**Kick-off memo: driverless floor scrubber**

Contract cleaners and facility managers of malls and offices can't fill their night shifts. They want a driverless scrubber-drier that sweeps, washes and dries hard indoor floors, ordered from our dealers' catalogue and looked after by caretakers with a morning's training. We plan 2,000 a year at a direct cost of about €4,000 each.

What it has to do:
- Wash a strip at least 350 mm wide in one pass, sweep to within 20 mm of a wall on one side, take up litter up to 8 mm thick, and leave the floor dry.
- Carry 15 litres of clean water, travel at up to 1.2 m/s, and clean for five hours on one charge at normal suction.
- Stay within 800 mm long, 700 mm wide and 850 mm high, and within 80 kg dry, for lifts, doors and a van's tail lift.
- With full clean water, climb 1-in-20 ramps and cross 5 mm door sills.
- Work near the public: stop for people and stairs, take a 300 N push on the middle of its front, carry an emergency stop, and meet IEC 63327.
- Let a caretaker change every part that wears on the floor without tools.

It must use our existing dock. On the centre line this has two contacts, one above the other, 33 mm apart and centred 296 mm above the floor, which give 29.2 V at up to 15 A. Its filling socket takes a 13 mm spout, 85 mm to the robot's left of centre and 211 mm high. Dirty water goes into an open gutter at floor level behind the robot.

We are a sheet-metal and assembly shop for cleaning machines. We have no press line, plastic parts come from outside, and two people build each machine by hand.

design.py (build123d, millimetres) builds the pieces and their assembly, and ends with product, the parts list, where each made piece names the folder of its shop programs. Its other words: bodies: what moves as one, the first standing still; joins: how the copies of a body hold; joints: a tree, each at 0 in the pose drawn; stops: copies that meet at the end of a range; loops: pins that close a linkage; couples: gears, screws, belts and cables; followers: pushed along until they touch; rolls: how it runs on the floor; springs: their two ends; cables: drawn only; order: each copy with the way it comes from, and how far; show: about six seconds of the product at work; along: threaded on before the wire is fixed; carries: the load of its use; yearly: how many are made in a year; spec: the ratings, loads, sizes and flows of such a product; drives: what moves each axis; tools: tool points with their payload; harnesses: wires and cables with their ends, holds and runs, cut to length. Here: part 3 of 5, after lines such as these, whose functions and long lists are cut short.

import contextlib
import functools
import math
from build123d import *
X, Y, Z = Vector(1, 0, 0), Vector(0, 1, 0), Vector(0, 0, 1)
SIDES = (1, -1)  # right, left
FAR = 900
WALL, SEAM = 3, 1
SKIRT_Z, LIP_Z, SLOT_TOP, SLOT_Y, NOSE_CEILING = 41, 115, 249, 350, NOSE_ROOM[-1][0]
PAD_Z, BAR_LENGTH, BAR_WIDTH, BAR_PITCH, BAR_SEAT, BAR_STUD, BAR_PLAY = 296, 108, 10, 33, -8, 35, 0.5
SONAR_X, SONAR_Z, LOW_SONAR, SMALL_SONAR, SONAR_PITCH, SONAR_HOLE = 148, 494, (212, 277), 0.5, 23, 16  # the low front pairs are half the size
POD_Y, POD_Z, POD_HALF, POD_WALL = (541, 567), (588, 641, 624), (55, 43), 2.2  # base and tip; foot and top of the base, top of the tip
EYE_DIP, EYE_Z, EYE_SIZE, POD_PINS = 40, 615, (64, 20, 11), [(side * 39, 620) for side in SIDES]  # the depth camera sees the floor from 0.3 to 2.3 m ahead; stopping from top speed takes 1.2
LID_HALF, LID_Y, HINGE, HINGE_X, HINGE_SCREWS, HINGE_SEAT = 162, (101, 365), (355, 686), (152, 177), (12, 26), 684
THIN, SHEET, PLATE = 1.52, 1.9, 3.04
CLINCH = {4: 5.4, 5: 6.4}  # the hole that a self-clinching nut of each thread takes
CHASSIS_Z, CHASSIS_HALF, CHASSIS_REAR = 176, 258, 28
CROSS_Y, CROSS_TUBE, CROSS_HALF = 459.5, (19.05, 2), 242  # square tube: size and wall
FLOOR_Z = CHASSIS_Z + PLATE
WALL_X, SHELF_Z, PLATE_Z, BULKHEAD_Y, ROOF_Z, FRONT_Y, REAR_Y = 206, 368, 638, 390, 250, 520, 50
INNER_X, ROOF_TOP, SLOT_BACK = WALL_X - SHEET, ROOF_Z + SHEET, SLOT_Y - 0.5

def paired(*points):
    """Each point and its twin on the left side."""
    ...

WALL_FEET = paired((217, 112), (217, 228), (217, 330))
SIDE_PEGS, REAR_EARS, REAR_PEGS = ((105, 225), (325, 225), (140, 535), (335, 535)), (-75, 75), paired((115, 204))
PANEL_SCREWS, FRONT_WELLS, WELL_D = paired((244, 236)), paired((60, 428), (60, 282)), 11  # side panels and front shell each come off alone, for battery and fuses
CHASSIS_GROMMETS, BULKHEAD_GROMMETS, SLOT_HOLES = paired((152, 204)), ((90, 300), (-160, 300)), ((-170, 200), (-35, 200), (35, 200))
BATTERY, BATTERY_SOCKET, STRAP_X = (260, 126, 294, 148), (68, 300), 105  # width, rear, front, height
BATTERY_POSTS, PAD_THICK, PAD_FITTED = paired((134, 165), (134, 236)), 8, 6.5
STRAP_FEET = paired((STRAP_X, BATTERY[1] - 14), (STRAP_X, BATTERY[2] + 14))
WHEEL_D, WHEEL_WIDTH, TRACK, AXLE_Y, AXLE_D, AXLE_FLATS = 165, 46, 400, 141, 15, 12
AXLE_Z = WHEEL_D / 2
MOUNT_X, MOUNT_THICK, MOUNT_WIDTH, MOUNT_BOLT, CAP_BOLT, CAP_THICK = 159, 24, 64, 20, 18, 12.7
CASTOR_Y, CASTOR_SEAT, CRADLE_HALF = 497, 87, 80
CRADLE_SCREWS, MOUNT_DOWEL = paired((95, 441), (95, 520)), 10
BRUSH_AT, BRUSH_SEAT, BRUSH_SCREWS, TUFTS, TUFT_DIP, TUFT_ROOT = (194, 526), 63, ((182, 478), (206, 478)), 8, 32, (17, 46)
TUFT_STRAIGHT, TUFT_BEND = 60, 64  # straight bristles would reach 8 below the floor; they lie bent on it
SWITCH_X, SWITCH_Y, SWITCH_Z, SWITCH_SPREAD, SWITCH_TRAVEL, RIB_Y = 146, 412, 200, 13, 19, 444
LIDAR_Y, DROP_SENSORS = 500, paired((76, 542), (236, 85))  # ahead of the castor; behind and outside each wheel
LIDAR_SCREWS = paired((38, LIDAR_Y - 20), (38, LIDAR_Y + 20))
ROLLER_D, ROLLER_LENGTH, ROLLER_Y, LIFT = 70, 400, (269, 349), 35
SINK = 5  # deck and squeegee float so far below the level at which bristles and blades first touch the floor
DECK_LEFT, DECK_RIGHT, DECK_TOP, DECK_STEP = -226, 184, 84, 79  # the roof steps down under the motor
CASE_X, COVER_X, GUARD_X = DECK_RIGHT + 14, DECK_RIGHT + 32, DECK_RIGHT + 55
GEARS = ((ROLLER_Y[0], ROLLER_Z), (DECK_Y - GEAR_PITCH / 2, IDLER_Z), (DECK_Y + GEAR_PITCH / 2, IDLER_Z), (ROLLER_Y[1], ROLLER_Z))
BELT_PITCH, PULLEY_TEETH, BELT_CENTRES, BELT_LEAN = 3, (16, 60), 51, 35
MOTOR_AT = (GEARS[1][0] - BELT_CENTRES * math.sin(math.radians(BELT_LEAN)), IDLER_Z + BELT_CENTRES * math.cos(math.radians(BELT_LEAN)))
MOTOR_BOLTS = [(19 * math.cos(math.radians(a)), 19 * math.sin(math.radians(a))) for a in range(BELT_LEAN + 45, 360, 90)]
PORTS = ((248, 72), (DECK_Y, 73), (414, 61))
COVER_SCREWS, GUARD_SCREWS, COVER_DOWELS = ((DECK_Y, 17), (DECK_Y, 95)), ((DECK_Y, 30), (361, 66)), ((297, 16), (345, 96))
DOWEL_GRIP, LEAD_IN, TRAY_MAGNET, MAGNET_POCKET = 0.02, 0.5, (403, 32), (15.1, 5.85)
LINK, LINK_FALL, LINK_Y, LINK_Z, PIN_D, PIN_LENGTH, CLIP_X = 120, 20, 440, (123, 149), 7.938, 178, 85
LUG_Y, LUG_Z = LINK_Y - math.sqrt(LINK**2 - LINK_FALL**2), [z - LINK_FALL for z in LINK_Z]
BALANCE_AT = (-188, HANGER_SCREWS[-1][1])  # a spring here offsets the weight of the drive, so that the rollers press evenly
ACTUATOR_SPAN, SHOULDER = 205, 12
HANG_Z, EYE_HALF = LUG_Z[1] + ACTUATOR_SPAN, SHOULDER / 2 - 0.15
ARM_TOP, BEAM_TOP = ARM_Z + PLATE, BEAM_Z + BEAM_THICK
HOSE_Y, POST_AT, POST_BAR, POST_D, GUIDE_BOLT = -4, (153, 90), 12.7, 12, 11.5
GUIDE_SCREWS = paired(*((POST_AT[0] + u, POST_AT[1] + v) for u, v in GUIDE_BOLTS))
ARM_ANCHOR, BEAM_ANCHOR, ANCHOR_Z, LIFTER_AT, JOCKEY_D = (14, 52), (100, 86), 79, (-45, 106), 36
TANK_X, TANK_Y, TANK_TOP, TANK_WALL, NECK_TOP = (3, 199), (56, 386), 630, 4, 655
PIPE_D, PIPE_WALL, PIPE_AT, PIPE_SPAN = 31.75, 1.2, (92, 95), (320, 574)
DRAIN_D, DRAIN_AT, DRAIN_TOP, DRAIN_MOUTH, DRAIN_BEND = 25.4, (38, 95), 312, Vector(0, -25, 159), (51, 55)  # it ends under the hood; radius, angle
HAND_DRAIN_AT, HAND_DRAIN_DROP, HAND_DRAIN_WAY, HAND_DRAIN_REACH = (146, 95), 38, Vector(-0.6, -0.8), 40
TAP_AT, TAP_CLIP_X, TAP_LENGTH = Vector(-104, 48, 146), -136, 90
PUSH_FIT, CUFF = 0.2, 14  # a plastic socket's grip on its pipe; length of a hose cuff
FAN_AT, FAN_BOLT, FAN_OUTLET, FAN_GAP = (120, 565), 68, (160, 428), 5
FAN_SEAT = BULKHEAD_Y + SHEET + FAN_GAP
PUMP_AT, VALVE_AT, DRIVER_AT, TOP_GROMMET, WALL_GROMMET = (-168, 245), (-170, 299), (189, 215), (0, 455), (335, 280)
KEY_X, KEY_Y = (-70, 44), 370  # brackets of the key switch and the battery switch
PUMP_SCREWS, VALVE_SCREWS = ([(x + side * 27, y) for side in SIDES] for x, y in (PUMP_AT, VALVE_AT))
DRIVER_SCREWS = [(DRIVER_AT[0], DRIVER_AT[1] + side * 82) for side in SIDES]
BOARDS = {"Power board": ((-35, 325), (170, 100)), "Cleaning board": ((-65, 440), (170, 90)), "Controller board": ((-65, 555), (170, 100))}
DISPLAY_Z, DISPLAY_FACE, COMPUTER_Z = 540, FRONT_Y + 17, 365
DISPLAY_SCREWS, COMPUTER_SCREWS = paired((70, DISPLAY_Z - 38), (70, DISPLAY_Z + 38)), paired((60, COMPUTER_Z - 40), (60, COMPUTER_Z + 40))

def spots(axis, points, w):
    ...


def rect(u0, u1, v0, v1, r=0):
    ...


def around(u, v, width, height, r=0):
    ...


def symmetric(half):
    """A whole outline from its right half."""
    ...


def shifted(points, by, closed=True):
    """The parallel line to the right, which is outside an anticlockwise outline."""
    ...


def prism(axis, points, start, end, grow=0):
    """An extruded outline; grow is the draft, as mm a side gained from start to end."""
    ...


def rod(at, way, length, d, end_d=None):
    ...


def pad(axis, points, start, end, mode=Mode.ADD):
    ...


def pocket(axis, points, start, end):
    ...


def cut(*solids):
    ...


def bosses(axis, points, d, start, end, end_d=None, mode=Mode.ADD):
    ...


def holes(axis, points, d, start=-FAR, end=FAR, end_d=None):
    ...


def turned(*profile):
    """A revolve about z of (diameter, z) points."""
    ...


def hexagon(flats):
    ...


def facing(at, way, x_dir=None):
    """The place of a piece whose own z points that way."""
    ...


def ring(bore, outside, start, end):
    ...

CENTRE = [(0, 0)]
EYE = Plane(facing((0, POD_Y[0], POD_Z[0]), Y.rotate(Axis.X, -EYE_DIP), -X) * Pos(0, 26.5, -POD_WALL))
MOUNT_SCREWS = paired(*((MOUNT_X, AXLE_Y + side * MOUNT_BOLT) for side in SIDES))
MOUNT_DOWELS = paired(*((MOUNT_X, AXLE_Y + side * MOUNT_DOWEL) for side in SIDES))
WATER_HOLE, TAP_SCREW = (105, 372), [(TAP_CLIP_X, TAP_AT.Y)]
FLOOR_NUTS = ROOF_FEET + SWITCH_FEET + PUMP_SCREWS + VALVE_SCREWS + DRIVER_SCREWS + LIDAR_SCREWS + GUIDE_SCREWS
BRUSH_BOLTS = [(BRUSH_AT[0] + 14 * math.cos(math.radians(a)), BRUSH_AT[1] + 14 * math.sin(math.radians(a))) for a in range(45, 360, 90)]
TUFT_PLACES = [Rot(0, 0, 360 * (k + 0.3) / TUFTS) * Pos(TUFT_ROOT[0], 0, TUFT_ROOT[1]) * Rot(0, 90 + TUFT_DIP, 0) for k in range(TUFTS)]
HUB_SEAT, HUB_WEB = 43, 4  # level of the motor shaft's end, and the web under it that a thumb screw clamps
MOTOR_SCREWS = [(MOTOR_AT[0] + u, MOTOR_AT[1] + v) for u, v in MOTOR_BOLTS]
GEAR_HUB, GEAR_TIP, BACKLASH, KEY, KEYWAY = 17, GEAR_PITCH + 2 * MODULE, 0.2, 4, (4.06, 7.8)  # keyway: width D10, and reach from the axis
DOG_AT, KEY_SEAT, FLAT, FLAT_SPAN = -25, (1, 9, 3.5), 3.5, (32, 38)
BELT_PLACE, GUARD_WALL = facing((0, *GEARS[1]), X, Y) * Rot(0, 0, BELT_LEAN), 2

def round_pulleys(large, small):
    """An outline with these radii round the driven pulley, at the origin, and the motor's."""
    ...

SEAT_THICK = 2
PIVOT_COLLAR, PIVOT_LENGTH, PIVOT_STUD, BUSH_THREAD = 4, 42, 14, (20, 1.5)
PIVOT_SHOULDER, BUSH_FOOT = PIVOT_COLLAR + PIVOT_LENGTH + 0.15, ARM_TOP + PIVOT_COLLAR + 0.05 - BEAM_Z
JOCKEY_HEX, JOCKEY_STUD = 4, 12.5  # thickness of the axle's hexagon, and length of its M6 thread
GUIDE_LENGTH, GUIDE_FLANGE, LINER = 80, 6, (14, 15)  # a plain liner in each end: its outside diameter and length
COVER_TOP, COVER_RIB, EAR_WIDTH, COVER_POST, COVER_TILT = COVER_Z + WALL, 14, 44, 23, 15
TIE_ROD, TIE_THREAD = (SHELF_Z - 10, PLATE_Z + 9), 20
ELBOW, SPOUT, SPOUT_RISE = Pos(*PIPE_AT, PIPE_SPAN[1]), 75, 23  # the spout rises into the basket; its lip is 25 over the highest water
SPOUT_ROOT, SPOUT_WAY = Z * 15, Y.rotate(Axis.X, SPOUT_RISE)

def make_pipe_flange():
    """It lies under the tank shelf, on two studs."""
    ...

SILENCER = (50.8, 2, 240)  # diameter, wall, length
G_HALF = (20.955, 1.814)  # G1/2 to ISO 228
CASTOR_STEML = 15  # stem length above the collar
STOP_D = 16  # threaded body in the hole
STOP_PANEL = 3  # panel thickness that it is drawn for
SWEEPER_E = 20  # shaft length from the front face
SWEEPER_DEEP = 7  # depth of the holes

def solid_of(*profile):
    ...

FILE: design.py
def make_hub_tyre():
    return solid_of((132, -WHEEL_WIDTH / 2), (WHEEL_D, -WHEEL_WIDTH / 2, 14), (WHEEL_D, WHEEL_WIDTH / 2, 14), (132, WHEEL_WIDTH / 2))


def make_actuator_body():
    with BuildPart() as body:
        turned((0, -14), (32, -14, 2), (32, -150, 2), (14.1, -150), (14.1, -140 - SINK), (20, -140 - SINK), (20, -130 + LIFT), (0, -130 + LIFT))
        pad("X", [(-9, -14), (9, -14), (9, 9, 9), (-9, 9, 9)], -EYE_HALF, EYE_HALF)
        holes("X", CENTRE, 8.1)
    return body.part


def make_actuator_rod():
    with BuildPart() as ram:
        turned((0, -130), (19.9, -130), (19.9, -140), (14, -140), (14, -189), (0, -189))
        pad("X", [(-8, -ACTUATOR_SPAN - 8, 8), (8, -ACTUATOR_SPAN - 8, 8), (8, -189), (-8, -189)], -EYE_HALF, EYE_HALF)
        holes("X", [(0, -ACTUATOR_SPAN)], 8.04)
    return ram.part


def make_roller():
    end = ROLLER_LENGTH
    with BuildPart() as roller:
        turned((38, 0), (44, 0), (44, 1), (ROLLER_D, 1), (ROLLER_D, end - 1), (44, end - 1), (44, end), (12.1, end), (12.1, end - 25), (0, end - 25), (0, 14), (34.1, 14), (34.1, 2))
        with BuildSketch():
            with PolarLocations(30, 10):  # gaps between the rows of bristles
                Rectangle(14, 6)
        extrude(amount=end, mode=Mode.SUBTRACT)
        slot = prism("X", symmetric([(2.1, end - 12), (2.1, end - 5), (8, end)]), -13, 13)  # three flared slots take the cross pin at any angle, with 4 of end room
        for angle in (0, 60, 120):
            cut(Rot(0, 0, angle) * slot)
    return roller.part


def make_roller_motor():
    with BuildPart() as motor:
        turned((0, -100), (56, -100, 3), (56, 0), (25, 0), (25, 2), (8.06, 2), (8.06, -15), (30.5, -15), (30.5, -80), (0, -80))
        holes("Z", MOTOR_BOLTS, 4, 0, -9)
    return motor.part


def make_roller_motor_rotor():
    with BuildPart() as rotor:
        turned((0, -79.9), (30, -79.9), (30, -15.1), (8, -15.1), (8, 45), (0, 45))
        pocket("X", rect(-5, 5, 22, 45), FLAT, 5)
    return rotor.part


PULLEY_HUBS = ((20, -4.5), (28, 16))  # diameter, and the level of its two M4 set screws


def pulley_d(k):
    return PULLEY_TEETH[k] * BELT_PITCH / math.pi - 0.76


def pulley(k, *profile):
    hub, level = PULLEY_HUBS[k]
    with BuildPart() as piece:
        turned((8, profile[0][1]), *profile, (8, profile[-1][1]))
        for axis in "XY":
            holes(axis, [(0, level)], 4, 0, hub)
    return piece.part


def make_motor_pulley():
    d, hub = pulley_d(0), PULLEY_HUBS[0][0]
    return pulley(0, (hub, -9), (hub, 1), (d, 1), (d, 11), (hub, 11), (hub, 12))


def make_driven_pulley():
    d, hub = pulley_d(1), PULLEY_HUBS[1][0]
    return pulley(1, (d, 0), (d, 12), (hub, 12), (hub, 20))


def make_belt():
    loop = round_pulleys(pulley_d(1) / 2, pulley_d(0) / 2)
    with BuildPart() as belt:
        pad("Z", shifted(loop, 1.3), 1.5, 10.5)
        pocket("Z", loop, 0, 12)
    return belt.part


def make_key():
    with BuildPart() as key:
        pad("X", rect(-KEY / 2, KEY / 2, *KEY_SEAT[:2], KEY / 2), KEY_SEAT[2], KEY_SEAT[2] + KEY)
    return key.part


def make_tuft():
    """As it lies, bent by the floor."""
    with BuildPart() as tuft:
        for angle, d in ((0, 5.15), (TUFT_DIP / 2, 6.6), (TUFT_DIP, 8.9)):
            with BuildSketch(Plane(Pos(-TUFT_BEND, 0, TUFT_STRAIGHT) * Rot(0, -angle, 0) * Pos(TUFT_BEND, 0))):
                Circle(d / 2)
        loft()
        bosses("Z", CENTRE, 5.15, 1.5, TUFT_STRAIGHT)
    return tuft.part


def make_battery():
    width, rear, front, height = BATTERY
    with BuildPart() as battery:
        pad("Z", rect(-width / 2, width / 2, rear, front, 8), FLOOR_Z, FLOOR_Z + height)
        fillet(battery.edges().group_by(Axis.Z)[-1], 3)
        pad("Y", around(*BATTERY_SOCKET, 30, 18, 3), front, front + 4)
    return battery.part


def footed(at, size, screws):
    """A case on a base flange, standing on the chassis."""
    xs, ys = zip(*screws)
    with BuildPart() as unit:
        pad("Z", rect(min(xs) - 6, max(xs) + 6, min(ys) - 6, max(ys) + 6, 3), FLOOR_Z, FLOOR_Z + 3)
        pad("Z", around(*at, *size[:2], 5), FLOOR_Z, FLOOR_Z + size[2])
        holes("Z", screws, 4.5)
    return unit.part


def make_wheel_driver():
    with BuildPart() as driver:
        add(footed(DRIVER_AT, (26, 150, 97), DRIVER_SCREWS))
        for k in range(-5, 6):  # cooling ribs
            pocket("Z", around(DRIVER_AT[0] + 13, DRIVER_AT[1] + 12 * k, 12, 7), FLOOR_Z + 4, FLOOR_Z + 97)
    return driver.part


def make_pump():
    with BuildPart() as pump:
        add(footed(PUMP_AT, (42, 42, 12), PUMP_SCREWS))
        bosses("Z", [PUMP_AT], 38, FLOOR_Z, FLOOR_Z + 62)
        pad("Z", around(*PUMP_AT, 42, 42, 8), FLOOR_Z + 62, FLOOR_Z + 84)
    return pump.part


def make_water_valve():
    with BuildPart() as valve:
        add(footed(VALVE_AT, (22, 34, 30), VALVE_SCREWS))
        pad("Z", around(*VALVE_AT, 28, 24, 4), FLOOR_Z + 30, FLOOR_Z + 58)
    return valve.part


def make_lidar():
    with BuildPart() as lidar:
        add(footed((0, LIDAR_Y), (60, 60, 34), LIDAR_SCREWS))
        bosses("Z", [(0, LIDAR_Y)], 56, FLOOR_Z + 34, SLOT_TOP - 2, 48)
    return lidar.part


def make_computer():
    with BuildPart() as computer:
        back = FRONT_Y - SHEET
        pad("Y", around(0, COMPUTER_Z, 140, 100, 5), back, back - 36)
        for k in range(-5, 6):
            pocket("Y", around(11 * k, COMPUTER_Z, 6, 100), back - 30, back - 36)
        holes("Y", COMPUTER_SCREWS, 4, back, back - 9)
    return computer.part


def make_display():
    with BuildPart() as display:
        pad("Y", around(0, DISPLAY_Z, 165, 100, 3), FRONT_Y, DISPLAY_FACE)
        holes("Y", DISPLAY_SCREWS, 4, FRONT_Y, FRONT_Y + 8)
    return display.part


def make_fan_housing():
    x, y, z = FAN_AT[0] - FAN_OUTLET[0], ROOF_TOP + SILENCER[2] - FAN_AT[1], FAN_OUTLET[1] - FAN_SEAT
    with BuildPart() as fan:
        turned((0, 0), (120, 0), (120, 52, 6), (70, 52), (70, 92, 5), (0, 92))
        with BuildSketch():
            with PolarLocations(FAN_BOLT - 6, 3, 180):
                SlotOverall(26, 14)
            with PolarLocations(FAN_BOLT, 3, 180):
                Circle(2.25, mode=Mode.SUBTRACT)
        extrude(amount=3)
        bosses("Y", [(x, z)], 32, 0, y - 12)
        holes("Y", [(x, z)], 28, 0, y - 12)
        cut(solid_of((0, 0), (33, 0), (33, 3), (114, 3), (114, 49), (8.06, 49), (8.06, 58), (30.5, 58), (30.5, 84), (0, 84)))
    return fan.part

def make_fan_impeller():
    with BuildPart() as impeller:
        turned((0, 16), (96, 16), (96, 18), (8, 18), (8, 58.1), (30, 58.1), (30, 83.9), (0, 83.9))
        with BuildSketch(Plane.XY.offset(5)):
            with PolarLocations(31, 9):
                Rectangle(34, 1.2, rotation=35)
        extrude(amount=11)
    return impeller.part


CAGE_AT, CAGE_FOOT, FLOAT_SEAT, FLOAT_D, FLOAT_SPIGOT = (0, 62), -119, 32, 40, 21


def make_float_valve():
    """Its y is the robot's z. Air enters the cage, passes the seat and turns down to the spigot, which is one piece with it and meets the fan outside the tank.
    The ball, which 109 Pa would lift, rests 111 under the seat; 25 l/s through the four windows make 3 Pa.
    It floats shut at about 12 of the tank's 15.3 litres, 25 under the spout's lip."""
    with BuildPart() as valve:
        pad("Z", rect(-19, 19, -19, 56, 6), 0, 36)
        pad("Z", rect(-19, 19, 34, 56, 6), 0, 82)
        bosses("Y", [CAGE_AT], FLOAT_D + 10, CAGE_FOOT - 3, 37)
        turned((0, 0), (36, 0), (36, -2), (PIPE_D, -2), (PIPE_D, 1 - FLOAT_SPIGOT), (PIPE_D - 2, -FLOAT_SPIGOT), (0, -FLOAT_SPIGOT))
        holes("Y", [CAGE_AT], FLOAT_D + 4, CAGE_FOOT, FLOAT_SEAT)
        holes("Y", [CAGE_AT], 28, FLOAT_SEAT, 45)
        for size in ((51, 22), (22, 51)):
            pocket("Y", around(*CAGE_AT, *size), CAGE_FOOT, FLOAT_SEAT - 6)
        pocket("Z", rect(-16, 16, 37, 53, 3), 6, 79)
        pocket("Z", rect(-16, 16, -16, 53, 3), 18, 33)
        holes("Z", CENTRE, 28, -FLOAT_SPIGOT, 18)
    return valve.part


def make_float_ball():
    with BuildPart() as ball:
        Sphere(FLOAT_D / 2)
    return ball.part


def make_elbow():
    with BuildPart() as elbow:
        bosses("Z", CENTRE, 37, -10, 32)
        add(rod(SPOUT_ROOT, SPOUT_WAY, SPOUT, 32))
        holes("Z", CENTRE, PIPE_D - PUSH_FIT, -10, 0)
        holes("Z", CENTRE, 29, 0, 29.5)
        cut(rod(SPOUT_ROOT, SPOUT_WAY, SPOUT, 27))
    return elbow.part


def make_drain_valve():
    with BuildPart() as valve:
        turned((0, 6), (PIPE_D, 6), (PIPE_D, -2), (38, -2), (38, -68), (0, -68))
        add(make_pipe_flange())
        pad("Z", rect(-60, -10, -20, 20, 5), -58, -26)
        holes("Z", CENTRE, 22)
        holes("Z", CENTRE, DRAIN_D - PUSH_FIT, -68, DRAIN_TOP - SHELF_Z)
    return valve.part


def make_drain_elbow():
    bend = Z * -HAND_DRAIN_DROP
    with BuildPart() as elbow:
        turned((0, 6), (PIPE_D, 6), (PIPE_D, -2), (36, -2), (36, bend.Z - 18), (0, bend.Z - 18))
        add(make_pipe_flange())
        add(rod(bend, HAND_DRAIN_WAY, HAND_DRAIN_REACH, PIPE_D))
        holes("Z", CENTRE, 27, 6, bend.Z - 14)
        cut(rod(bend, HAND_DRAIN_WAY, HAND_DRAIN_REACH, 26))
    return elbow.part


def make_drain_tap():
    """Drawn shut, without its ball"""
    with BuildPart() as tap:
        turned((25, 0), (PIPE_D, 0), (PIPE_D, 20), (38, 20), (38, TAP_LENGTH - 14), (30, TAP_LENGTH - 12), (30, TAP_LENGTH), (25, TAP_LENGTH), (25, 66), (0, 66), (0, 46), (25, 46))
        bosses("Y", [(0, 56)], 14, -17, -25)
        pad("Y", around(0, 56, 38, 12, 5), -25, -31)
    return tap.part


CLIP_STRIP = 0.7


def make_tap_clip():
    """Its z is the tap's axis, and its x points up to the chassis."""
    foot = CHASSIS_Z - TAP_AT.Z - CLIP_STRIP
    with BuildPart() as clip:
        for out, mode in ((CLIP_STRIP, Mode.ADD), (0, Mode.SUBTRACT)):
            bosses("Z", CENTRE, 37.6 + 2 * out, -8, 8, mode=mode)
            pad("Z", shifted(rect(0, foot, -11, 11, 3), out), -8, 8, mode)
            pad("Z", [(0, -9 - out), (0, 9 + out), (-22, 20 + out), (-22, -20 - out)], -8, 8, mode)
        holes("X", CENTRE, 4.5)
    return clip.part


FILTER_HEIGHT = 36
FILTER_TOP = SHELF_Z + TANK_WALL + FILTER_HEIGHT


def make_water_filter():
    """Its mesh is drawn as four windows"""
    with BuildPart() as strainer:
        turned((0, 0), (32, 0), (32, 20, 3), (9, 20), (9, FILTER_HEIGHT), (6, FILTER_HEIGHT), (6, 17), (26, 17), (26, 3), (0, 3))
        for axis in "XY":
            pocket(axis, around(0, 9, 14, 10), -17, 17)
    return strainer.part


def tank_fitting(d, length):
    """Its barb locks over the seal inside the tank."""
    return solid_of((6, 12), (12.5, 12), (15.6, 6), (14, 6), (14, -2), (d, -2), (d, -length), (6, -length))


def make_filler_cap():
    with BuildPart() as cap:
        turned((2, 0), (45, 0), (45, -10), (48.5, -10), (50.5, -6), (50.5, 0), (62, 0), (62, 8, 3), (2, 8))
        pad("Z", rect(-16, 16, 10, 66, 15), 1, 5)  # a finger in the ring peels it out
        holes("Z", [(0, 50)], 22)
    return cap.part


def make_drip_elbow():
    with BuildPart() as elbow:
        bosses("Z", CENTRE, 14, -11, 12)
        bosses("Y", [(0, 5)], 12, 0, 18)
        holes("Z", CENTRE, 7.8, -11, 0)
        holes("Z", CENTRE, 5, 0, 8)
        holes("Y", [(0, 5)], 4, 0, 18)
    return elbow.part


def make_sonar(size=1):
    with BuildPart() as sonar:
        with BuildSketch():
            SlotOverall(54 * size, 28 * size)
        extrude(amount=2)
        chamfer(sonar.edges().group_by(Axis.Z)[-1], 1)
        eyes = paired((size * SONAR_PITCH / 2, 0))
        bosses("Z", eyes, size * SONAR_HOLE - 0.1, -14, 0)
        holes("Z", eyes, 18 * size, 1, 2)
        bosses("Z", eyes, 14 * size, 1, 2.2)
    return sonar.part


def make_vent_plug():
    with BuildPart() as vent:
        turned((13, -6), (15.4, -6), (16.4, -3.1), (15.9, -3.1), (15.9, 0), (21, 0), (19, 1.5), (0, 1.5), (0, 0), (13, 0))
        for y in (-3, 0, 3):
            pocket("Z", around(0, y, 10, 1.5), 0, 1.5)
    return vent.part


def blanking_plug():
    return solid_of((0, -1.5), (7, -1.5), (7, -3), (WELL_D - 0.4, -3), (WELL_D + 0.4, -2.2), (WELL_D + 0.4, 0), (0, 0))


def dowel(d, length):
    return solid_of((0, 0), (d - 0.4, 0), (d, 0.7), (d, length - 0.7), (d - 0.4, length), (0, length))


EYE_SOCKET = Vector(0, POD_Y[0], EYE_Z)


def make_depth_camera():
    width, height, depth = EYE_SIZE
    with BuildPart() as camera:
        pad("Z", around(0, 0, width, height, 4), -depth, 0)
        add(EYE.to_local_coords(prism("Y", around(0, EYE_Z, 12, 7), EYE_SOCKET.Y, EYE_SOCKET.Y + 11)))
        holes("Z", [(-20, 0), (0, 0), (20, 0)], 9, -0.6, 0)
    return camera.part


def hinge_leaf():
    """Its barrel lies on the x axis."""
    seat = HINGE_SEAT - HINGE[1]
    with BuildPart() as leaf:
        bosses("X", CENTRE, 10, -12.4, 12.4)
        pad("Z", rect(-9, 9, -32, 0), seat - 2, seat)
        holes("Z", [(0, -back) for back in HINGE_SCREWS], 3.8)
        holes("X", CENTRE, 5)
    return leaf.part


def grommet(bore, hole, sheet, lip=1.5, collar=2):
    over = hole + 2 * lip
    return solid_of((bore, -2), (over, -2), (over, 0), (hole, 0), (hole, sheet), (over, sheet), (over, sheet + collar), (bore, sheet + collar))


def barrel(head, height, length):
    """A sensor or switch with an M12 x 1 thread behind its collar."""
    return solid_of((0, -length), (12, -length), (12, 0), (head, 0), (head, height), (0, height))


ANCHOR_THREAD = 12


def anchor(height):
    return solid_of((0, -ANCHOR_THREAD), (4, -ANCHOR_THREAD), (4, 0), (7, 0), (7, 1.5), (4, 1.5), (4, height + 5.5), (7, height + 5.5), (7, height + 7), (0, height + 7))


def make_tie_mount():
    with BuildPart() as mount:
        pad("Z", around(0, 0, 16, 16, 2), 0, 1.2)
        pad("Z", around(0, 0, 9, 6), 0, 4.5)
        pocket("Y", rect(-2.5, 2.5, 1.2, 3), -4, 4)
    return mount.part


def screw(d, length, head, height, key, dome=False, shoulder=0):
    """The head bears on z = 0. A shoulder screw has so much of an 8 mm shank above its thread."""
    tip = -length - shoulder
    neck = [(d, -shoulder), (8, -shoulder), (8, 0)] if shoulder else [(d, 0)]
    with BuildPart() as piece:
        turned((0, tip), (0.78 * d, tip), (d, tip + 0.12 * d), *neck, (head, 0), (head, height * (0.3 if dome else 0.9)), (head * (0.55 if dome else 0.9), height), (0, height))
        pocket("Z", hexagon(key), 0.4 * height, height)
    return piece.part


def make_keeper_bolt():
    with BuildPart() as bolt:
        pad("Z", hexagon(10), 0, 4)
        bosses("Z", CENTRE, 6, -10, 0)
    return bolt.part


def tapping_screw(d, length):
    with BuildPart() as piece:
        turned((0, -length), (0.2 * d, -length), (d, 0.8 * d - length), (d, 0), (1.9 * d, 0), (1.9 * d, 0.48 * d), (1.3 * d, 0.83 * d), (0, 0.83 * d))
        for size in ((d, 0.2 * d), (0.2 * d, d)):
            pocket("Z", around(0, 0, *size), 0.38 * d, d)
    return piece.part


def set_screw(d, length):
    with BuildPart() as piece:
        turned((0, -length), (0.78 * d, -length), (d, 0.12 * d - length), (d, 0), (0, 0))
        pocket("Z", hexagon(d / 2), -0.48 * d, 0)
    return piece.part


def thumb_screw(length):
    with BuildPart() as piece:
        turned((0, -length), (4, -length), (4, 0), (10, 0), (10, 6), (21, 6, 1.5), (21, 17, 2), (0, 17))
        holes("Z", [tuple((X * 11.2).rotate(Axis.Z, a))[:2] for a in range(15, 360, 30)], 2.6)
    return piece.part


def nut(d, flats, height, collar=0):
    with BuildPart() as piece:
        pad("Z", hexagon(flats), 0, height)
        bosses("Z", CENTRE, flats - 1, 0, height + collar)
        holes("Z", CENTRE, d)
    return piece.part


def clinch_nut(d, body):
    return solid_of((d, -0.9), (CLINCH[d], -0.9), (CLINCH[d], 0), (body, 0), (body, 2), (d, 2))


def clinch_standoff():
    """Its head, which sinks flush into the sheet, is drawn on it"""
    return solid_of((4, -0.3), (7.9, -0.3), (7.9, 0), (7.1, 0), (7.1, 12), (4, 12))


def bearing_ring(bore, outside, width, inner):
    """The balls are drawn as a ridge of the outer ring, in the inner ring's raceway"""
    split = bore + 0.32 * (outside - bore) + (0 if inner else 0.04)
    edge, far = 0.3 * width - (0 if inner else 0.02), bore if inner else outside
    return solid_of((far, 0), (split, 0), (split, edge), (split - 0.6, edge), (split - 0.6, width - edge), (split, width - edge), (split, width), (far, width))


def make_e_clip():
    with BuildPart() as clip:
        turned((6, 0), (12, 0), (12, 0.7), (6, 0.7))
        pocket("Z", rect(0, 7, -2.6, 2.6), 0, 0.7)
    return clip.part


# Wire, outside diameter, active coils, free and fitted length, ends
ANCHOR_SPAN = (Vector(*BEAM_ANCHOR) - Vector(*ARM_ANCHOR)).length
SPRINGS = {"Down spring": (1.4, 15.8, 24, 140, CHASSIS_Z - BEAM_TOP, "closed"), "Centring spring": (1.4, 10, 42, 76, ANCHOR_SPAN - 4, "hooks"),
           "Bumper spring": (0.9, 11, 9, 41, RIB_Y - SWITCH_Y - 0.12, "closed"), "Balance spring": (2.4, 40, 8, 129, CHASSIS_Z - DECK_TOP - 2 * SEAT_THICK, "closed")}


def spring(name):
    wire, outside, _, _, fitted, _ = SPRINGS[name]
    return ring(outside - 2 * wire, outside, 0, fitted)


def make_down_spring():
    return spring("Down spring")


def make_centring_spring():
    return spring("Centring spring")


def make_balance_spring():
    return spring("Balance spring")


def make_bumper_spring():
    return spring("Bumper spring")


# ---------------------------------------------------------------- parts list
PIECES = {}


def made(material, finish, *names):
    for name in names:
        PIECES[name] = {"folder": name.lower().replace(" ", "_"), "material": material, "finish": finish}


def bought(what, material, finish, **grams):
    for name, mass in grams.items():
        PIECES[name.replace("_", " ")] = {"bought": what, "material": material, "finish": finish, "grams": mass}


def threads(name, male, d, pitch, *runs):
    PIECES[name].setdefault("threads", []).extend({"male": male, "d": d, "pitch": pitch, "from": list(a), "to": list(b)} for a, b in runs)


def along(axis, points, start, end):
    return zip(spots(axis, points, start), spots(axis, points, end))


BLUE, CHARCOAL, BLACK, BRIGHT = "#a9c6d8 plastic", "#24272b plastic", "black plastic", "stainless steel"
made("PC-ABS", BLUE, "Rear shell", "Right panel", "Left panel", "Front shell", "Rim")
made("ABS", "#08090c plastic", "Band", "Screen surround", "Camera pod")
made("PC", "#08090c plastic", "Fascia")
made("PC", "#35c4ff plastic", "Diffuser")
made("PC-ABS", "#3c3f45 plastic", "Lid")
made("acrylic", "#15171b plastic", "Top panel", "Rear window")
made("ABS", CHARCOAL, "Skirt", "Nose", "Door", "Belt guard")
made("mild steel S235", "black paint", "Chassis", "Right wall", "Left wall", "Tank shelf", "Slot roof", "Bulkhead", "Top plate", "Front post", "Battery strap", "Actuator bracket",
     "Castor cradle", "Axle cap", "Brush bracket", "Switch bracket", "Squeegee arm", "Squeegee beam", "Beam lug", "Cross member")
made("stainless steel 304", BRIGHT, "End plate", "Latch wheel", "Deck hanger", "Lift lug", "Lift yoke", "Drip bar", "Suction pipe", "Overflow pipe", "Pipe flange", "Tie rod", *SPRINGS)
made("stainless steel 304", "black paint", "Drain pipe")
made("stainless steel 420", BRIGHT, "Guide post")
made("stainless steel 303", BRIGHT, "Roller shaft", "Idler shaft", "Input shaft", "Idler stub", "Link pin", "Pivot pin", "Fill port", "Cover stud", "Jockey axle")
made("aluminium 6061-T6", "black anodised aluminium", "Wheel mount", "Drive plate", "Gear cover", "Guide bush")
made("aluminium 6063-T6", "black anodised aluminium", "Chamber")
made("acetal (POM)", BLACK, "Brush hub", "Bumper slider", "Idler cap", "Spring seat", "Squeegee core")
made("case-hardening steel 16MnCr5", "steel", "Gear")  # they run in grease, shut in by sealed bearings
made("phosphor bronze", "bronze", "Pivot bush")
made("PA6-GF30", CHARCOAL, "Squeegee carrier")
made("rubber NBR", "#1290cf rubber", "Rear blade", "Front blade")
made("PP", BLACK, "Litter tray", "Strainer basket")
made("HDPE", "#7d838a plastic", "Recovery tank")
made("HDPE", "white plastic", "Clean tank")
made("copolyester", "clear", "Tank cover")
made("foam", "black foam", "Tank gasket", "Tank pad", "Spill kerb", "Neck gasket", "Filler gasket", "Overflow gasket")  # closed-cell EPDM
made("rubber EPDM", "black rubber", "Port gasket", "Fan gasket", "Tank bearer")
made("PVC", "grey plastic", "Silencer")
made("copper", "#2a2d33 nickel", "Charging bar")
made("FR4", "green plastic", *BOARDS, "Lamp board")

HUB_MOTOR = "hub servo motor 165 mm, 24 V 150 W, 5.5 N m, 1024-line encoder, IP54"
CASTOR = "twin-wheel apparatus castor 75, polyurethane treads, sealed ball bearings in wheels and swivel, M10 x 15, 100 kg"
STOP = "emergency stop button 16 mm with tall collar, 30 mm head, twist release, 2 NC, 2.8 spade tabs"
bought(HUB_MOTOR, "aluminium", "black paint", Hub_stator=1450, Hub_rotor=1150)
bought(HUB_MOTOR, "rubber", "black rubber", Hub_tyre=400)
bought(CASTOR, "zinc steel", "zinc steel", Castor_mount=80, Castor_hood=180)
bought(CASTOR, "rubber", "#6b6f75 rubber", Castor_left_wheel=105, Castor_right_wheel=105)
bought("polymer sleeve bearing 12 x 14 x 15, chamfered, runs dry or wet", "acetal", "#d8d2a8 plastic", Guide_liner=0.9)
bought(STOP, "pa6", BLACK, Stop_body=8, Stop_nut=1.5, Stop_contacts=5)
bought(STOP, "pa6", "red plastic", Stop_head=6)
bought("planetary gear motor 36 mm, 24 V, 200 rpm, 0.9 N m, shaft's end tapped M3 x 10", "steel", "steel", Sweeper_gearbox=152, Sweeper_motor=215, Sweeper_shaft=11)
bought("in-line linear actuator 24 V 15 W, 300 N, 10 mm/s, stroke 40, self-locking, end switches, pull-only nut so that the rod floats", "aluminium", "aluminium", Actuator_body=330, Actuator_rod=70)
bought("brushless motor 57 mm, 24 V 125 W, 3000 rpm, 0.4 N m, shaft 8 x 45 with flat, Hall sensors and driver built in, IP65", "steel", "black paint", Roller_motor=850, Roller_motor_rotor=350)
bought("brushless bypass vacuum motor with fan, 24 V 200 W, driver built in", "aluminium", "aluminium", Fan_housing=900, Fan_impeller=220)
bought("roller brush 70 x 400, nylon on a PP core", "PP", "#4a4f57 plastic", Roller=480)
bought("timing pulley HTD 3M, 16 teeth, 9 mm belt, bore 8, with flanges and hub", "aluminium", "aluminium", Motor_pulley=11)
bought("timing pulley HTD 3M, 60 teeth, 9 mm belt, bore 8, with hub, no flanges", "aluminium", "aluminium", Driven_pulley=90)
bought("timing belt HTD 3M, 9 wide, 225 long", "rubber", "black rubber", Belt=6)
bought("parallel key DIN 6885 A 4 x 4 x 8", "stainless steel", BRIGHT, Key=1)
bought("shaft seal 12 x 22 x 5 NBR", "rubber NBR", "black rubber", Lip_seal=3)
bought("polymer flanged bush 8 x 10 x 4", "acetal", "#d8d2a8 plastic", Link_bush=0.3)
bought("bristle tuft 5 x 95, nylon, in a barbed ferrule", "pa6", BLACK, Tuft=2)
bought("plain wheel 36 x 12, bore 10", "pa6", "#b03038 plastic", Jockey_wheel=13)
bought("spacer sleeve 6.4 x 10 x 8", "stainless steel", BRIGHT, Stop_sleeve=3)
bought("large washer ISO 7093 M6", "stainless steel", BRIGHT, Axle_washer=2.8)
bought("spacer sleeve 4.3 x 8 x 5", "stainless steel", BRIGHT, Fan_spacer=1.4)
bought("push-on cuff of a stretch hose 32", "rubber EPDM", "black rubber", Hose_cuff=7)
bought("spring anchor M4 x 24", "stainless steel", BRIGHT, Long_anchor=3)
bought("spring anchor M4 x 12", "stainless steel", BRIGHT, Short_anchor=2)
bought("thumb screw M4 x 16, stainless, nylon head", "stainless steel", "white plastic", Thumb_screw=7)
bought("thumb screw M4 x 10, stainless, nylon head", "stainless steel", "white plastic", Cover_screw=6)
bought("thumb screw M3 x 12, stainless, nylon head", "stainless steel", "white plastic", Brush_screw=3)
bought("retaining washer M4, nylon, 8 x 0.5", "pa6", "white plastic", Retaining_washer=0.03)
bought("hexagon spacer M4 x 23, 7 across flats, threaded through", "stainless steel", BRIGHT, Cover_post=6)
bought("shoulder screw 8 x 12, M6, ISO 7379", "stainless steel", BRIGHT, Shoulder_screw=12)
bought("large washer ISO 7093 M8", "stainless steel", BRIGHT, Pivot_washer=6)
bought("large washer 4.3 x 16 x 1.2", "stainless steel", BRIGHT, Slider_washer=2)
bought("LiFePO4 battery 25.6 V 50 Ah with 35 A fuse and a management board that cuts charge and discharge, has a remote on-off input and reports by CAN", "ABS", "#2c4f8a plastic", Battery=12000)
bought("dual hub motor driver 24 V, 2 x 15 A, 30 A peak, CAN, potted, ramp set to start with 10 N m at most, brakes by shorting the windings when its supply drops", "aluminium", "black paint", Wheel_driver=430)
bought("diaphragm pump 24 V 10 W, 0.5 l/min, push-in ports 6", "PP", "grey plastic", Pump=260)
bought("solenoid water valve 24 V 4 W, closed at rest, push-in ports 6", "PP", "white plastic", Water_valve=110)
bought("motor ball valve DN20, 24 V 5 W, two wires, shuts itself without power (capacitor return), mounting flange", "PP", "#2d62b0 plastic", Drain_valve=320)
bought("weighted foot strainer 32, stainless mesh, barb 9", "PP", "white plastic", Water_filter=30)
bought("barbed tank fitting 20, push-in 6", "PP", "white plastic", Tank_outlet=12)
bought("flanged tank outlet elbow 32", "PP", "grey plastic", Drain_elbow=38)
bought("hand ball tap DN25, hose spigot 32", "PP", "grey plastic", Drain_tap=70)
bought("spring tool clip 38, stainless", "stainless spring steel 301", BRIGHT, Tap_clip=12)
PIECES["Tap clip"]["flexible"] = True
bought("barbed tank fitting 20, push-in 8", "PP", "white plastic", Tank_inlet=14)
bought("check valve G1/2, push-in 8", "PP", "white plastic", Check_valve=22)
bought("push-in elbow 8 to 6", "acetal", BLACK, Drip_elbow=6)
bought("tube plug 6", "rubber EPDM", "black rubber", Drip_plug=0.4)
bought("tank pipe seal 32 x 40 EPDM", "rubber EPDM", "black rubber", Pipe_seal=7)
bought("tank seal 14 x 20 EPDM", "rubber EPDM", "black rubber", Tank_seal=2)
bought("pipe elbow 32", "PP", "grey plastic", Elbow=26)
bought("float shut-off valve 32, cage 150 long, ball 40", "PP", "white plastic", Float_valve=90, Float_ball=14)
bought("vented tank plug 50 with pull ring", "rubber EPDM", "#1290cf rubber", Filler_cap=30)
bought("louvred vent plug 16", "pa6", "#24272b plastic", Vent_plug=1)
bought("flush blanking plug 11", "rubber EPDM", "#15171b rubber", Top_plug=0.3)
bought("flush blanking plug 11, tinted", "silicone", "#a9c6d8 rubber", Front_plug=0.3)
bought("acoustic foam tube 47 x 32 x 240", "foam", "black foam", Silencer_liner=8)
bought("capacitive level probe 240, 5 V", "PP", "white plastic", Level_probe=35)
bought("2D lidar 12 V 3 W, 25 m", "PC", BLACK, Lidar=180)
bought("navigation computer 12 V 25 W, with radios", "aluminium", "black paint", Computer=650)
bought("touch display 7 inch, USB, 3 W", "glass", "#08090c plastic", Display=240)
bought("ultrasonic sensor pair 5 V, IP67", "ABS", "#14202e plastic", Sonar=14)
bought("miniature ultrasonic sensor pair 5 V, IP67", "ABS", "#14202e plastic", Small_sonar=6)
bought("camera module 12 mm, USB", "ABS", "#14202e plastic", Camera=6)
bought("upward camera module 12 mm, USB", "ABS", BLACK, Top_camera=5)
bought("depth camera module, USB 3 W, 74 x 50 degrees, 0.2 to 4 m, sealed front", "ABS", "#14202e plastic", Depth_camera=28)
bought("optical drop sensor M12, 5 V", "brass", "nickel", Drop_sensor=20)
bought("key switch M12, 24 V 4 A", "brass", "nickel", Key_switch=20)
bought("latching push switch M12, IP67, 24 V 1 A", "brass", "nickel", Battery_switch=15)
bought("sealed plunger switch M12, switches at 1 of 19 mm travel", "brass", "nickel", Bumper_switch=20, Switch_plunger=2)
bought("concealed torque hinge 1 N m", "zinc", "black paint", Hinge_base=20, Hinge_leaf=20, Hinge_pin=7)
bought("rubber grommet 9 x 13 x 2", "rubber", "black rubber", Peg_grommet=1)
bought("rubber grommet 9 x 13 x 3", "rubber", "black rubber", Rear_grommet=1)
bought("rubber grommet 29 x 34 x 3", "rubber", "black rubber", Chassis_grommet=3)
bought("rubber grommet 39 x 44 x 2", "rubber", "black rubber", Bulkhead_grommet=4)
bought("rubber sleeve grommet 39 x 44 x 2, collar 12 high", "rubber", "black rubber", Top_grommet=9)
bought("rubber grommet 17 x 22 x 3", "rubber", "black rubber", Floor_grommet=2)
bought("rubber grommet 15 x 20 x 2", "rubber", "black rubber", Slot_grommet=1.5)
bought("self-adhesive cable tie mount 16 x 16", "pa6", "white plastic", Tie_mount=0.5)

# Standard parts; all but bearings, magnets and the keeper bolt are stainless. Bearings are sealed. Machine screws and plain nuts go in with thread locker
CAP_SCREWS, BUTTON_SCREWS, TAPPING_SCREWS = ((8, 20), (6, 25), (5, 20), (4, 6), (4, 20)), ((5, 8), (5, 10), (5, 12), (5, 16), (4, 6), (4, 8), (4, 12), (4, 30), (3, 8)), ((4.2, 13), (4.2, 38), (3.5, 9.5))
STANDARD = {**{f"Cap screw M{d}x{n}": f"ISO4762 M{d}x{n}" for d, n in CAP_SCREWS}, **{f"Screw M{d}x{n}": f"ISO7380 M{d}x{n}" for d, n in BUTTON_SCREWS},
            **{f"Tapping screw {d}x{n}": f"TAPPING {d}x{n}" for d, n in TAPPING_SCREWS}, "Set screw M4": "ISO4026 M4x10", "Short set screw": "ISO4026 M4x6", "Pivot nut": "ISO7040 M8", "Castor nut": "ISO7040 M10", "Nut M4": "ISO4032 M4",
            "Sensor nut": "ISO4035 M12x1", "E clip": "DIN6799 6", "Bar stud": "STUD M4x15", "Latch stud": "STUD M5x15", "Standoff": "STANDOFF M3x10", "Magnet": "MAGNET 15x5", "Blade peg": "ISO2338 4x8",
            "Clinch nut M4": "CLINCH M4", "Clinch nut M5": "CLINCH M5", "Lock nut M4": "ISO10511 M4", "Lock nut M6": "ISO7040 M6", "Guide nut": "ISO4035 M20x1.5", "Washer M4": "ISO7089 M4",
            "Wave washer": "DIN137 M5", "Shelf stud": "STUD M4x12", "Battery post": "STANDOFF M4x12", "Tray magnet": "MAGNET 15x3",
            "Dowel": "ISO2338 4x24", "Plate dowel": "ISO2338 5x14", "Bearing 6001 inner": "BEARING 6001", "Bearing 6001 outer": "BEARING 6001", "Bearing 698 inner": "BEARING 698", "Bearing 698 outer": "BEARING 698"}
PIECES.update({name: {"bought": what, **({} if what.startswith(("BEARING", "MAGNET")) else {"material": "stainless steel", "finish": BRIGHT})} for name, what in STANDARD.items()})
PIECES["Keeper bolt"] = {"bought": "ISO4017 M6x10", "material": "zinc steel", "finish": "zinc steel"}
threads("Stop body", True, STOP_D, 1, *along("Z", CENTRE, -9.5, -0.5))
threads("Stop nut", False, STOP_D, 1, *along("Z", CENTRE, -STOP_PANEL - 3.9, -STOP_PANEL))
threads("Sweeper gearbox", False, 3, 0.5, *along("Z", [(x - BRUSH_AT[0], y - BRUSH_AT[1]) for x, y in BRUSH_BOLTS], 0, -SWEEPER_DEEP))
threads("Sweeper shaft", False, 3, 0.5, *along("Z", CENTRE, SWEEPER_E, SWEEPER_E - 10))
threads("Roller motor", False, 4, 0.7, *along("Z", MOTOR_BOLTS, 0, -9))
threads("Computer", False, 4, 0.7, *along("Y", COMPUTER_SCREWS, FRONT_Y - SHEET, FRONT_Y - SHEET - 9))
threads("Display", False, 4, 0.7, *along("Y", DISPLAY_SCREWS, FRONT_Y, FRONT_Y + 8))
threads("Castor mount", True, 10, 1.5, *along("Z", CENTRE, 0, CASTOR_STEML))
for k, piece in enumerate(("Motor pulley", "Driven pulley")):
    for axis in "XY":
        threads(piece, False, 4, 0.7, *along(axis, [(0, PULLEY_HUBS[k][1])], 4, PULLEY_HUBS[k][0] / 2))
threads("Check valve", False, *G_HALF, *along("Z", CENTRE, 0, 14))
threads("Cover post", False, 4, 0.7, *along("Z", CENTRE, 0, COVER_POST))
for piece, size, span in (("Fill port", G_HALF, (-3, -17)), ("Pivot pin", (8, 1.25), (PIVOT_SHOULDER + 1.5, PIVOT_SHOULDER + PIVOT_STUD)), ("Pivot pin", (8, 1.25), (-2, -PIVOT_STUD)),
                          ("Thumb screw", (4, 0.7), (0, -16)), ("Cover screw", (4, 0.7), (0, -10)), ("Brush screw", (3, 0.5), (0, -12)), ("Jockey axle", (6, 1), (-2, -JOCKEY_STUD)), ("Battery switch", (12, 1), (0, -18)),
                          ("Tie rod", (4, 0.7), (TIE_ROD[0], TIE_ROD[0] + TIE_THREAD)), ("Tie rod", (4, 0.7), (TIE_ROD[1], TIE_ROD[1] - TIE_THREAD)),
                          ("Shoulder screw", (6, 1), (-SHOULDER - 2.6, -SHOULDER - 11)), ("Long anchor", (4, 0.7), (0, -ANCHOR_THREAD)), ("Short anchor", (4, 0.7), (0, -ANCHOR_THREAD)), ("Pivot bush", BUSH_THREAD, (5, 19)),
                          ("Drop sensor", (12, 1), (0, -25)), ("Key switch", (12, 1), (0, -18)), ("Bumper switch", (12, 1), (0, -14))):
    threads(piece, True, *size, *along("Z", CENTRE, *span))


# ---------------------------------------------------------------- where each copy stands, in the order of assembly
PLACES, BODIES, JOINS, BENCHES = {}, {"frame": []}, [], [[]]
HOME = [Location()]


def place(piece, places=HOME, body="frame"):
    """Notes copies of a piece and gives their names. body: one for all, or one for each."""
    names = []
    for k, where in enumerate(places):
        PLACES.setdefault(piece, []).append(where)
        names.append(f"{piece}-{len(PLACES[piece])}")
        BODIES.setdefault(body if isinstance(body, str) else body[k], []).append(names[-1])
    return names


def step(names, way, travel=FAR, **more):
    how = {"in_place": way} if isinstance(way, str) else {"path": [list(move) for move in way]} if isinstance(way, list) else {"from": list(way), "travel": travel}
    BENCHES[-1].append({"put": names, **how, **more})


def join(names, hosts, how):
    JOINS.extend([name, hosts[k * len(hosts) // len(names)], how] for k, name in enumerate(names))


def put(piece, places=HOME, way=Z, body="frame", travel=FAR, **held):
    """One step. held: press=[...], glue=[...] and the like name the copies that these are joined to."""
    names = place(piece, places, body)
    step(names, way, travel)
    for how, hosts in held.items():
        join(names, hosts, how)
    return names


def unit(where, way, parts, travel=FAR):
    """The parts of one bought unit, each with its body, in one step."""
    names = [place(piece, [where], body)[0] for piece, body in parts.items()]
    step(names, way, travel)
    return names


def seats(way, points, level):
    axis = "XYZ"[[abs(c) for c in way].index(1)]
    return [facing(p, way, Y if axis == "X" else X) for p in spots(axis, points, level)]


def fasten(piece, way, points, level, body="frame", travel=24, **held):
    """Screws, nuts and other small parts that come from one side and bear at that level."""
    return put(piece, seats(way, points, level), way, body, travel, **held)


@contextlib.contextmanager
def aside(name, way, travel=FAR, **more):
    """What is built on the bench, and then fitted as one."""
    BENCHES.append([])
    yield
    steps = BENCHES.pop()
    BENCHES[-1].append({"group": name, "steps": steps})
    step(["@" + name], way, travel, **more)


def bearing(size, where, way, inner, outer):
    return unit(where, way, {f"Bearing {size} inner": inner, f"Bearing {size} outer": outer})


def shoulder_screw(where, body):
    """Through an eye and a plate, with a lock nut behind."""
    way = Plane(where).z_dir
    put("Shoulder screw", [where], way, body, 26)
    put("Lock nut M6", [where * facing((0, 0, -SHOULDER - PLATE), -Z)], -way, body, 9)


def clinch(host, size, way, points, level, travel=10):
    """Nuts pressed into the face that looks that way. The sheet shop sets them before coating"""
    fasten(f"Clinch nut M{size}", way, points, level, travel=travel, press=host)


def link_pins(y, heights, body):
    put("Link pin", seats(X, [(y, z) for z in heights], 0), -X, body)
    put("E clip", [facing((side * (CLIP_X + 0.05), y, z), X * side, Y) for z in heights for side in SIDES], -Y, body, 12)


M4, M5 = "Screw M4x8", "Screw M5x8"
WHEELS, SHAFT_BODIES = {1: "right wheel", -1: "left wheel"}, ("rear roller", "input gear", "idler gear", "front roller")
DECK_HANG, SQUEEGEE_HANG = Pos(0, LUG_Y, HANG_Z), Pos(*LIFTER_AT, HANG_Z) * Rot(0, 0, 90)
CENTRING = [(Vector(*a, ANCHOR_Z), Vector(*b, ANCHOR_Z)) for a, b in zip(paired(ARM_ANCHOR), paired(BEAM_ANCHOR))]
CENTRING = [(a + (b - a).normalized() * 2, b - (b - a).normalized() * 2) for a, b in CENTRING]
SWITCHES, BUMPER_SPRINGS = ([(side * SWITCH_X + way * SWITCH_SPREAD, SWITCH_Z) for side in SIDES] for way in (-1, 1))
LUG_SEAT = BAR_SEAT + WALL + 3.2  # the charging lead's ring lugs lie between two nuts
KEY_HOLES = [(x + SWITCH_SPREAD, SWITCH_Z + PLATE_Z - FLOOR_Z) for x in KEY_X]
FLOAT_PLACE = facing((FAN_AT[0], TANK_Y[1] - 8, FAN_AT[1]), -Y, X)
BALL_PLACE = FLOAT_PLACE * Pos(0, CAGE_FOOT + FLOAT_D / 2, CAGE_AT[1])
HAND_DRAIN_END = Vector(*HAND_DRAIN_AT, SHELF_Z - HAND_DRAIN_DROP) + HAND_DRAIN_WAY * HAND_DRAIN_REACH


# Tie mounts. For each piece and face: its normal, its level, and each mount's place and the way of its cable
TIES = {"Chassis": [(Z, FLOOR_Z, {"roller2": (142, 265, Y), "nose4": (-38, 385, Y), "nose6": (25, 412, X), "water1": (-95, 368, X), "water2": (14, 368, X)}),
                    (-Z, CHASSIS_Z, {"under1": (0, 142, X), "under2": (92, 208, X)})],
        "Cross member": [(Z, FLOOR_Z + CROSS_TUBE[0], {"right3": (100, CROSS_Y, Y), "nose5": (-70, CROSS_Y, Y), "nose7": (70, CROSS_Y, Y)})],
        "Wheel driver": [(-X, DRIVER_AT[0] - 13, {"wheel1": (213, 240, Z), "wheel2": (195, 240, Z)})],
        "Slot roof": [(Z, ROOF_TOP, {"lidar1": (-155, 450, Y), "front3": (60, 470, X), "front4": (-90, 470, X)}), (-Y, SLOT_BACK - SHEET, {"lidar2": (-100, 236, X), "right5": (42, 236, Z)})],
        "Right wall": [(-X, INNER_X, {"dock3": (100, 285, Y), "bus2": (325, 325, Y)}), (X, WALL_X, {"rear9": (82, 290, Z), "pack2": (361, 570, Z), "pack3": (361, 385, Z)})],
        "Left wall": [(X, -INNER_X, {"left2": (330, 300, Y)}), (-X, -WALL_X, {"rear3": (355, 380, Y), "rear4": (235, 380, Y), "rear5": (115, 380, Y), "rear10": (82, 290, Z)})],
        "Tank shelf": [(-Z, SHELF_Z - SHEET, {"dock1": (160, 300, Y), "dock2": (186, 195, Y), "right4": (55, 215, Y), "left3": (-142, 200, Y)}), (-Y, 54, {"rear6": (-140, 356, X), "rear7": (-45, 356, X), "rear8": (85, 356, X)})],
        "Bulkhead": [(Y, BULKHEAD_Y + SHEET, {"bus1": (90, 400, Z), "roller1": (70, 385, Z), "right1": (110, 355, Z), "left1": (-148, 355, Z), "nose1": (-168, 480, Z), "nose2": (-168, 355, Z), "rear1": (-187, 520, Z), "rear2": (-187, 430, Z)}),
                     (-Y, BULKHEAD_Y, {"right2": (62, 334, X), "nose3": (-90, 275, X)})],
        "Front post": [(-Y, FRONT_Y - SHEET, {"front1": (45, 575, Z), "front2": (45, 485, Z), "top1": (-45, 495, Z), "top2": (-45, 560, Z)})],
        "Top plate": [(Z, PLATE_Z, {"top3": (85, 470, X), "top5": (-85, 470, X), "top6": (-135, 280, Y), "top7": (-145, 180, Y), "top8": (-62, 116, X),
                                    "top9": (155, 415, Y), "top10": (-145, 415, Y), "pack1": (182, 380, X)})]}
TIED, SWING_STOPS = {}, []


def fit_ties(piece, faces):
    for normal, level, mounts in faces:
        planes = [Plane(seat.position, way, normal) for seat, (_, _, way) in zip(seats(normal, mounts.values(), level), mounts.values())]
        TIED.update(zip(mounts, zip(put("Tie mount", [plane.location for plane in planes], normal, travel=10, glue=[piece + "-1"]), planes)))


def put_with_ties(piece):
    host = put(piece)
    fit_ties(piece, TIES.get(piece, ()))
    return host

def fit_running_gear():
    chassis = put("Chassis")
    put("Cross member", weld=chassis)  # stitch welds
    for piece in ("Chassis", "Cross member"):
        fit_ties(piece, TIES[piece])
    for size, under, over in ((4, FLOOR_NUTS, [*BRUSH_SCREWS, *TAP_SCREW]), (5, WALL_FEET + STRAP_FEET, [*CRADLE_SCREWS, BALANCE_AT])):
        clinch(chassis, size, -Z, under, CHASSIS_Z)
        clinch(chassis, size, Z, over, FLOOR_Z)
    put("Battery post", seats(Z, BATTERY_POSTS, CHASSIS_Z), -Z, press=chassis)
    fasten("Floor grommet", Z, [BRUSH_AT, WATER_HOLE], CHASSIS_Z, snap=chassis)
    fasten("Chassis grommet", Z, CHASSIS_GROMMETS, CHASSIS_Z, snap=chassis)
    fasten("Rear grommet", -Y, REAR_PEGS, CHASSIS_REAR + PLATE, snap=chassis)
    for at, name in zip(paired(POST_AT), ("right guide", "left guide")):
        with aside(name, Z):
            bush = fasten("Guide bush", Z, [at], FLOOR_Z)
            fasten("Guide liner", -Z, [at], FLOOR_Z + LINER[1], press=bush)
            fasten("Guide liner", Z, [at], FLOOR_Z + GUIDE_LENGTH - LINER[1], press=bush)
    fasten("Screw M4x12", Z, GUIDE_SCREWS, FLOOR_Z + GUIDE_FLANGE)
    for side, dowels in zip(SIDES, (MOUNT_DOWELS[::2], MOUNT_DOWELS[1::2])):
        with aside(WHEELS[side] + " mount", -Z):
            mount = put("Wheel mount", [facing((side * MOUNT_X, AXLE_Y, AXLE_Z), X, Y)])
            fasten("Plate dowel", Z, dowels, CHASSIS_Z - 10, press=mount)
    fasten("Cap screw M8x20", Z, MOUNT_SCREWS, FLOOR_Z)
    for side, wheel in WHEELS.items():
        unit(facing((side * TRACK / 2, AXLE_Y, AXLE_Z), X * side, Y * side), -Z, {"Hub stator": "frame", "Hub rotor": wheel, "Hub tyre": wheel})
    put("Axle cap", seats(Z, paired((MOUNT_X, AXLE_Y)), AXLE_Z - AXLE_FLATS / 2), -Z)
    fasten("Cap screw M6x25", -Z, paired(*((MOUNT_X, AXLE_Y + side * CAP_BOLT) for side in SIDES)), AXLE_Z - AXLE_FLATS / 2 - CAP_THICK, travel=30)
    with aside("castor", -Z):
        put("Castor cradle")
        unit(Pos(0, CASTOR_Y, CASTOR_SEAT) * Rot(0, 0, -90), -Z, {"Castor mount": "frame", "Castor hood": "castor", "Castor left wheel": "castor wheel 1", "Castor right wheel": "castor wheel 2"})
        fasten("Castor nut", Z, [(0, CASTOR_Y)], CASTOR_SEAT + PLATE)
    fasten(M5, -Z, CRADLE_SCREWS, CHASSIS_Z - PLATE)
    with aside("brush drive", -Z):
        put("Brush bracket")
        unit(facing((*BRUSH_AT, BRUSH_SEAT), -Z, X), Z, {"Sweeper gearbox": "frame", "Sweeper motor": "frame", "Sweeper shaft": "side brush"})
        fasten("Screw M3x8", -Z, BRUSH_BOLTS, BRUSH_SEAT - PLATE)
    fasten(M4, -Z, BRUSH_SCREWS, CHASSIS_Z - PLATE)
    with aside("side brush", -Z):
        hub = put("Brush hub", [Pos(*BRUSH_AT)], body="side brush")
        for where in TUFT_PLACES:
            put("Tuft", [Pos(*BRUSH_AT) * where], Plane(where).z_dir, "side brush", press=hub)
    fasten("Brush screw", -Z, [BRUSH_AT], HUB_SEAT - HUB_WEB, "side brush")
    fasten("Drop sensor", Z, DROP_SENSORS, FLOOR_Z, travel=40)
    fasten("Sensor nut", -Z, DROP_SENSORS, CHASSIS_Z, travel=30)


def fit_roller_drive():
    plate = put("Drive plate", seats(X, CENTRE, DECK_RIGHT), X, "deck")
    put("Lip seal", seats(X, GEARS[::3], DECK_RIGHT), X, "deck", press=plate)
    fasten("Tray magnet", -X, [TRAY_MAGNET], DECK_RIGHT + MAGNET_POCKET[1], "deck", glue=plate)
    fasten("Cap screw M5x20", X, PORTS, CASE_X - 6, "deck", 30)
    unit(seats(X, [MOTOR_AT], DECK_RIGHT)[0], [X * -48, Z * FAR], {"Roller motor": "deck", "Roller motor rotor": "roller motor"})
    fasten("Washer M4", X, MOTOR_SCREWS, CASE_X, "deck")
    fasten("Cap screw M4x20", X, MOTOR_SCREWS, CASE_X + 0.8, "deck")
    for k, (at, body, kind) in enumerate(zip(GEARS, SHAFT_BODIES, ("Roller", "Input", "Idler", "Roller"))):
        where = seats(X, [at], CASE_X)[0] * Rot(0, 0, (12, 9, 0, 15)[k])  # each gear turned into mesh
        with aside(body + " shaft", X):  # pressed up on the bench by the inner rings; the outer rings then slide into their seats
            spindle = put(kind + " shaft", [where], X, body)
            put("Key", [where], Plane(where).x_dir, body, 5)
            put("Gear", [where], X, body, press=spindle)
            for size, level, way in ((698, 10, X), (6001, -8, -X)):
                join(bearing(size, where * Pos(0, 0, level), way, body, "deck")[:1], spindle, "press")
        if kind == "Roller":
            put("Dowel", [where * facing((-12, 0, DOG_AT), X)], [Plane(where).x_dir * (19 if k == 0 else -19), Z * -FAR], body, press=spindle)
    put("Dowel", seats(X, COVER_DOWELS, CASE_X - 12), X, "deck", press=plate)
    put("Gear cover", seats(X, CENTRE, CASE_X), X, "deck")
    fasten("Cap screw M4x20", X, COVER_SCREWS, COVER_X - 5, "deck", 30)
    pulleys = (("Motor pulley", "Roller motor rotor", "roller motor", "Short set screw", 6), ("Driven pulley", "Input shaft", "input gear", "Set screw M4", 10))
    for (piece, spindle, body, grub, length), (_, level) in zip(pulleys, PULLEY_HUBS):
        where = Pos(COVER_X + 1 - PLACES[spindle][0].position.X, 0) * PLACES[spindle][0]
        put(piece, [where], X, body)
        for way, seat in ((X, FLAT), (Y, 4)):
            at = where * facing(way * (seat + length) + Z * level, way)
            put(grub, [at], Plane(at).z_dir, body, length + 2)
    put("Belt", [BELT_PLACE * Pos(0, 0, COVER_X + 1)], "wound", "deck")  # hooked over the small pulley, then wound on to the large one
    put("Belt guard", way=X, body="deck")
    fasten("Screw M4x30", X, GUARD_SCREWS, COVER_X + GUARD_WALL, "deck", 35)
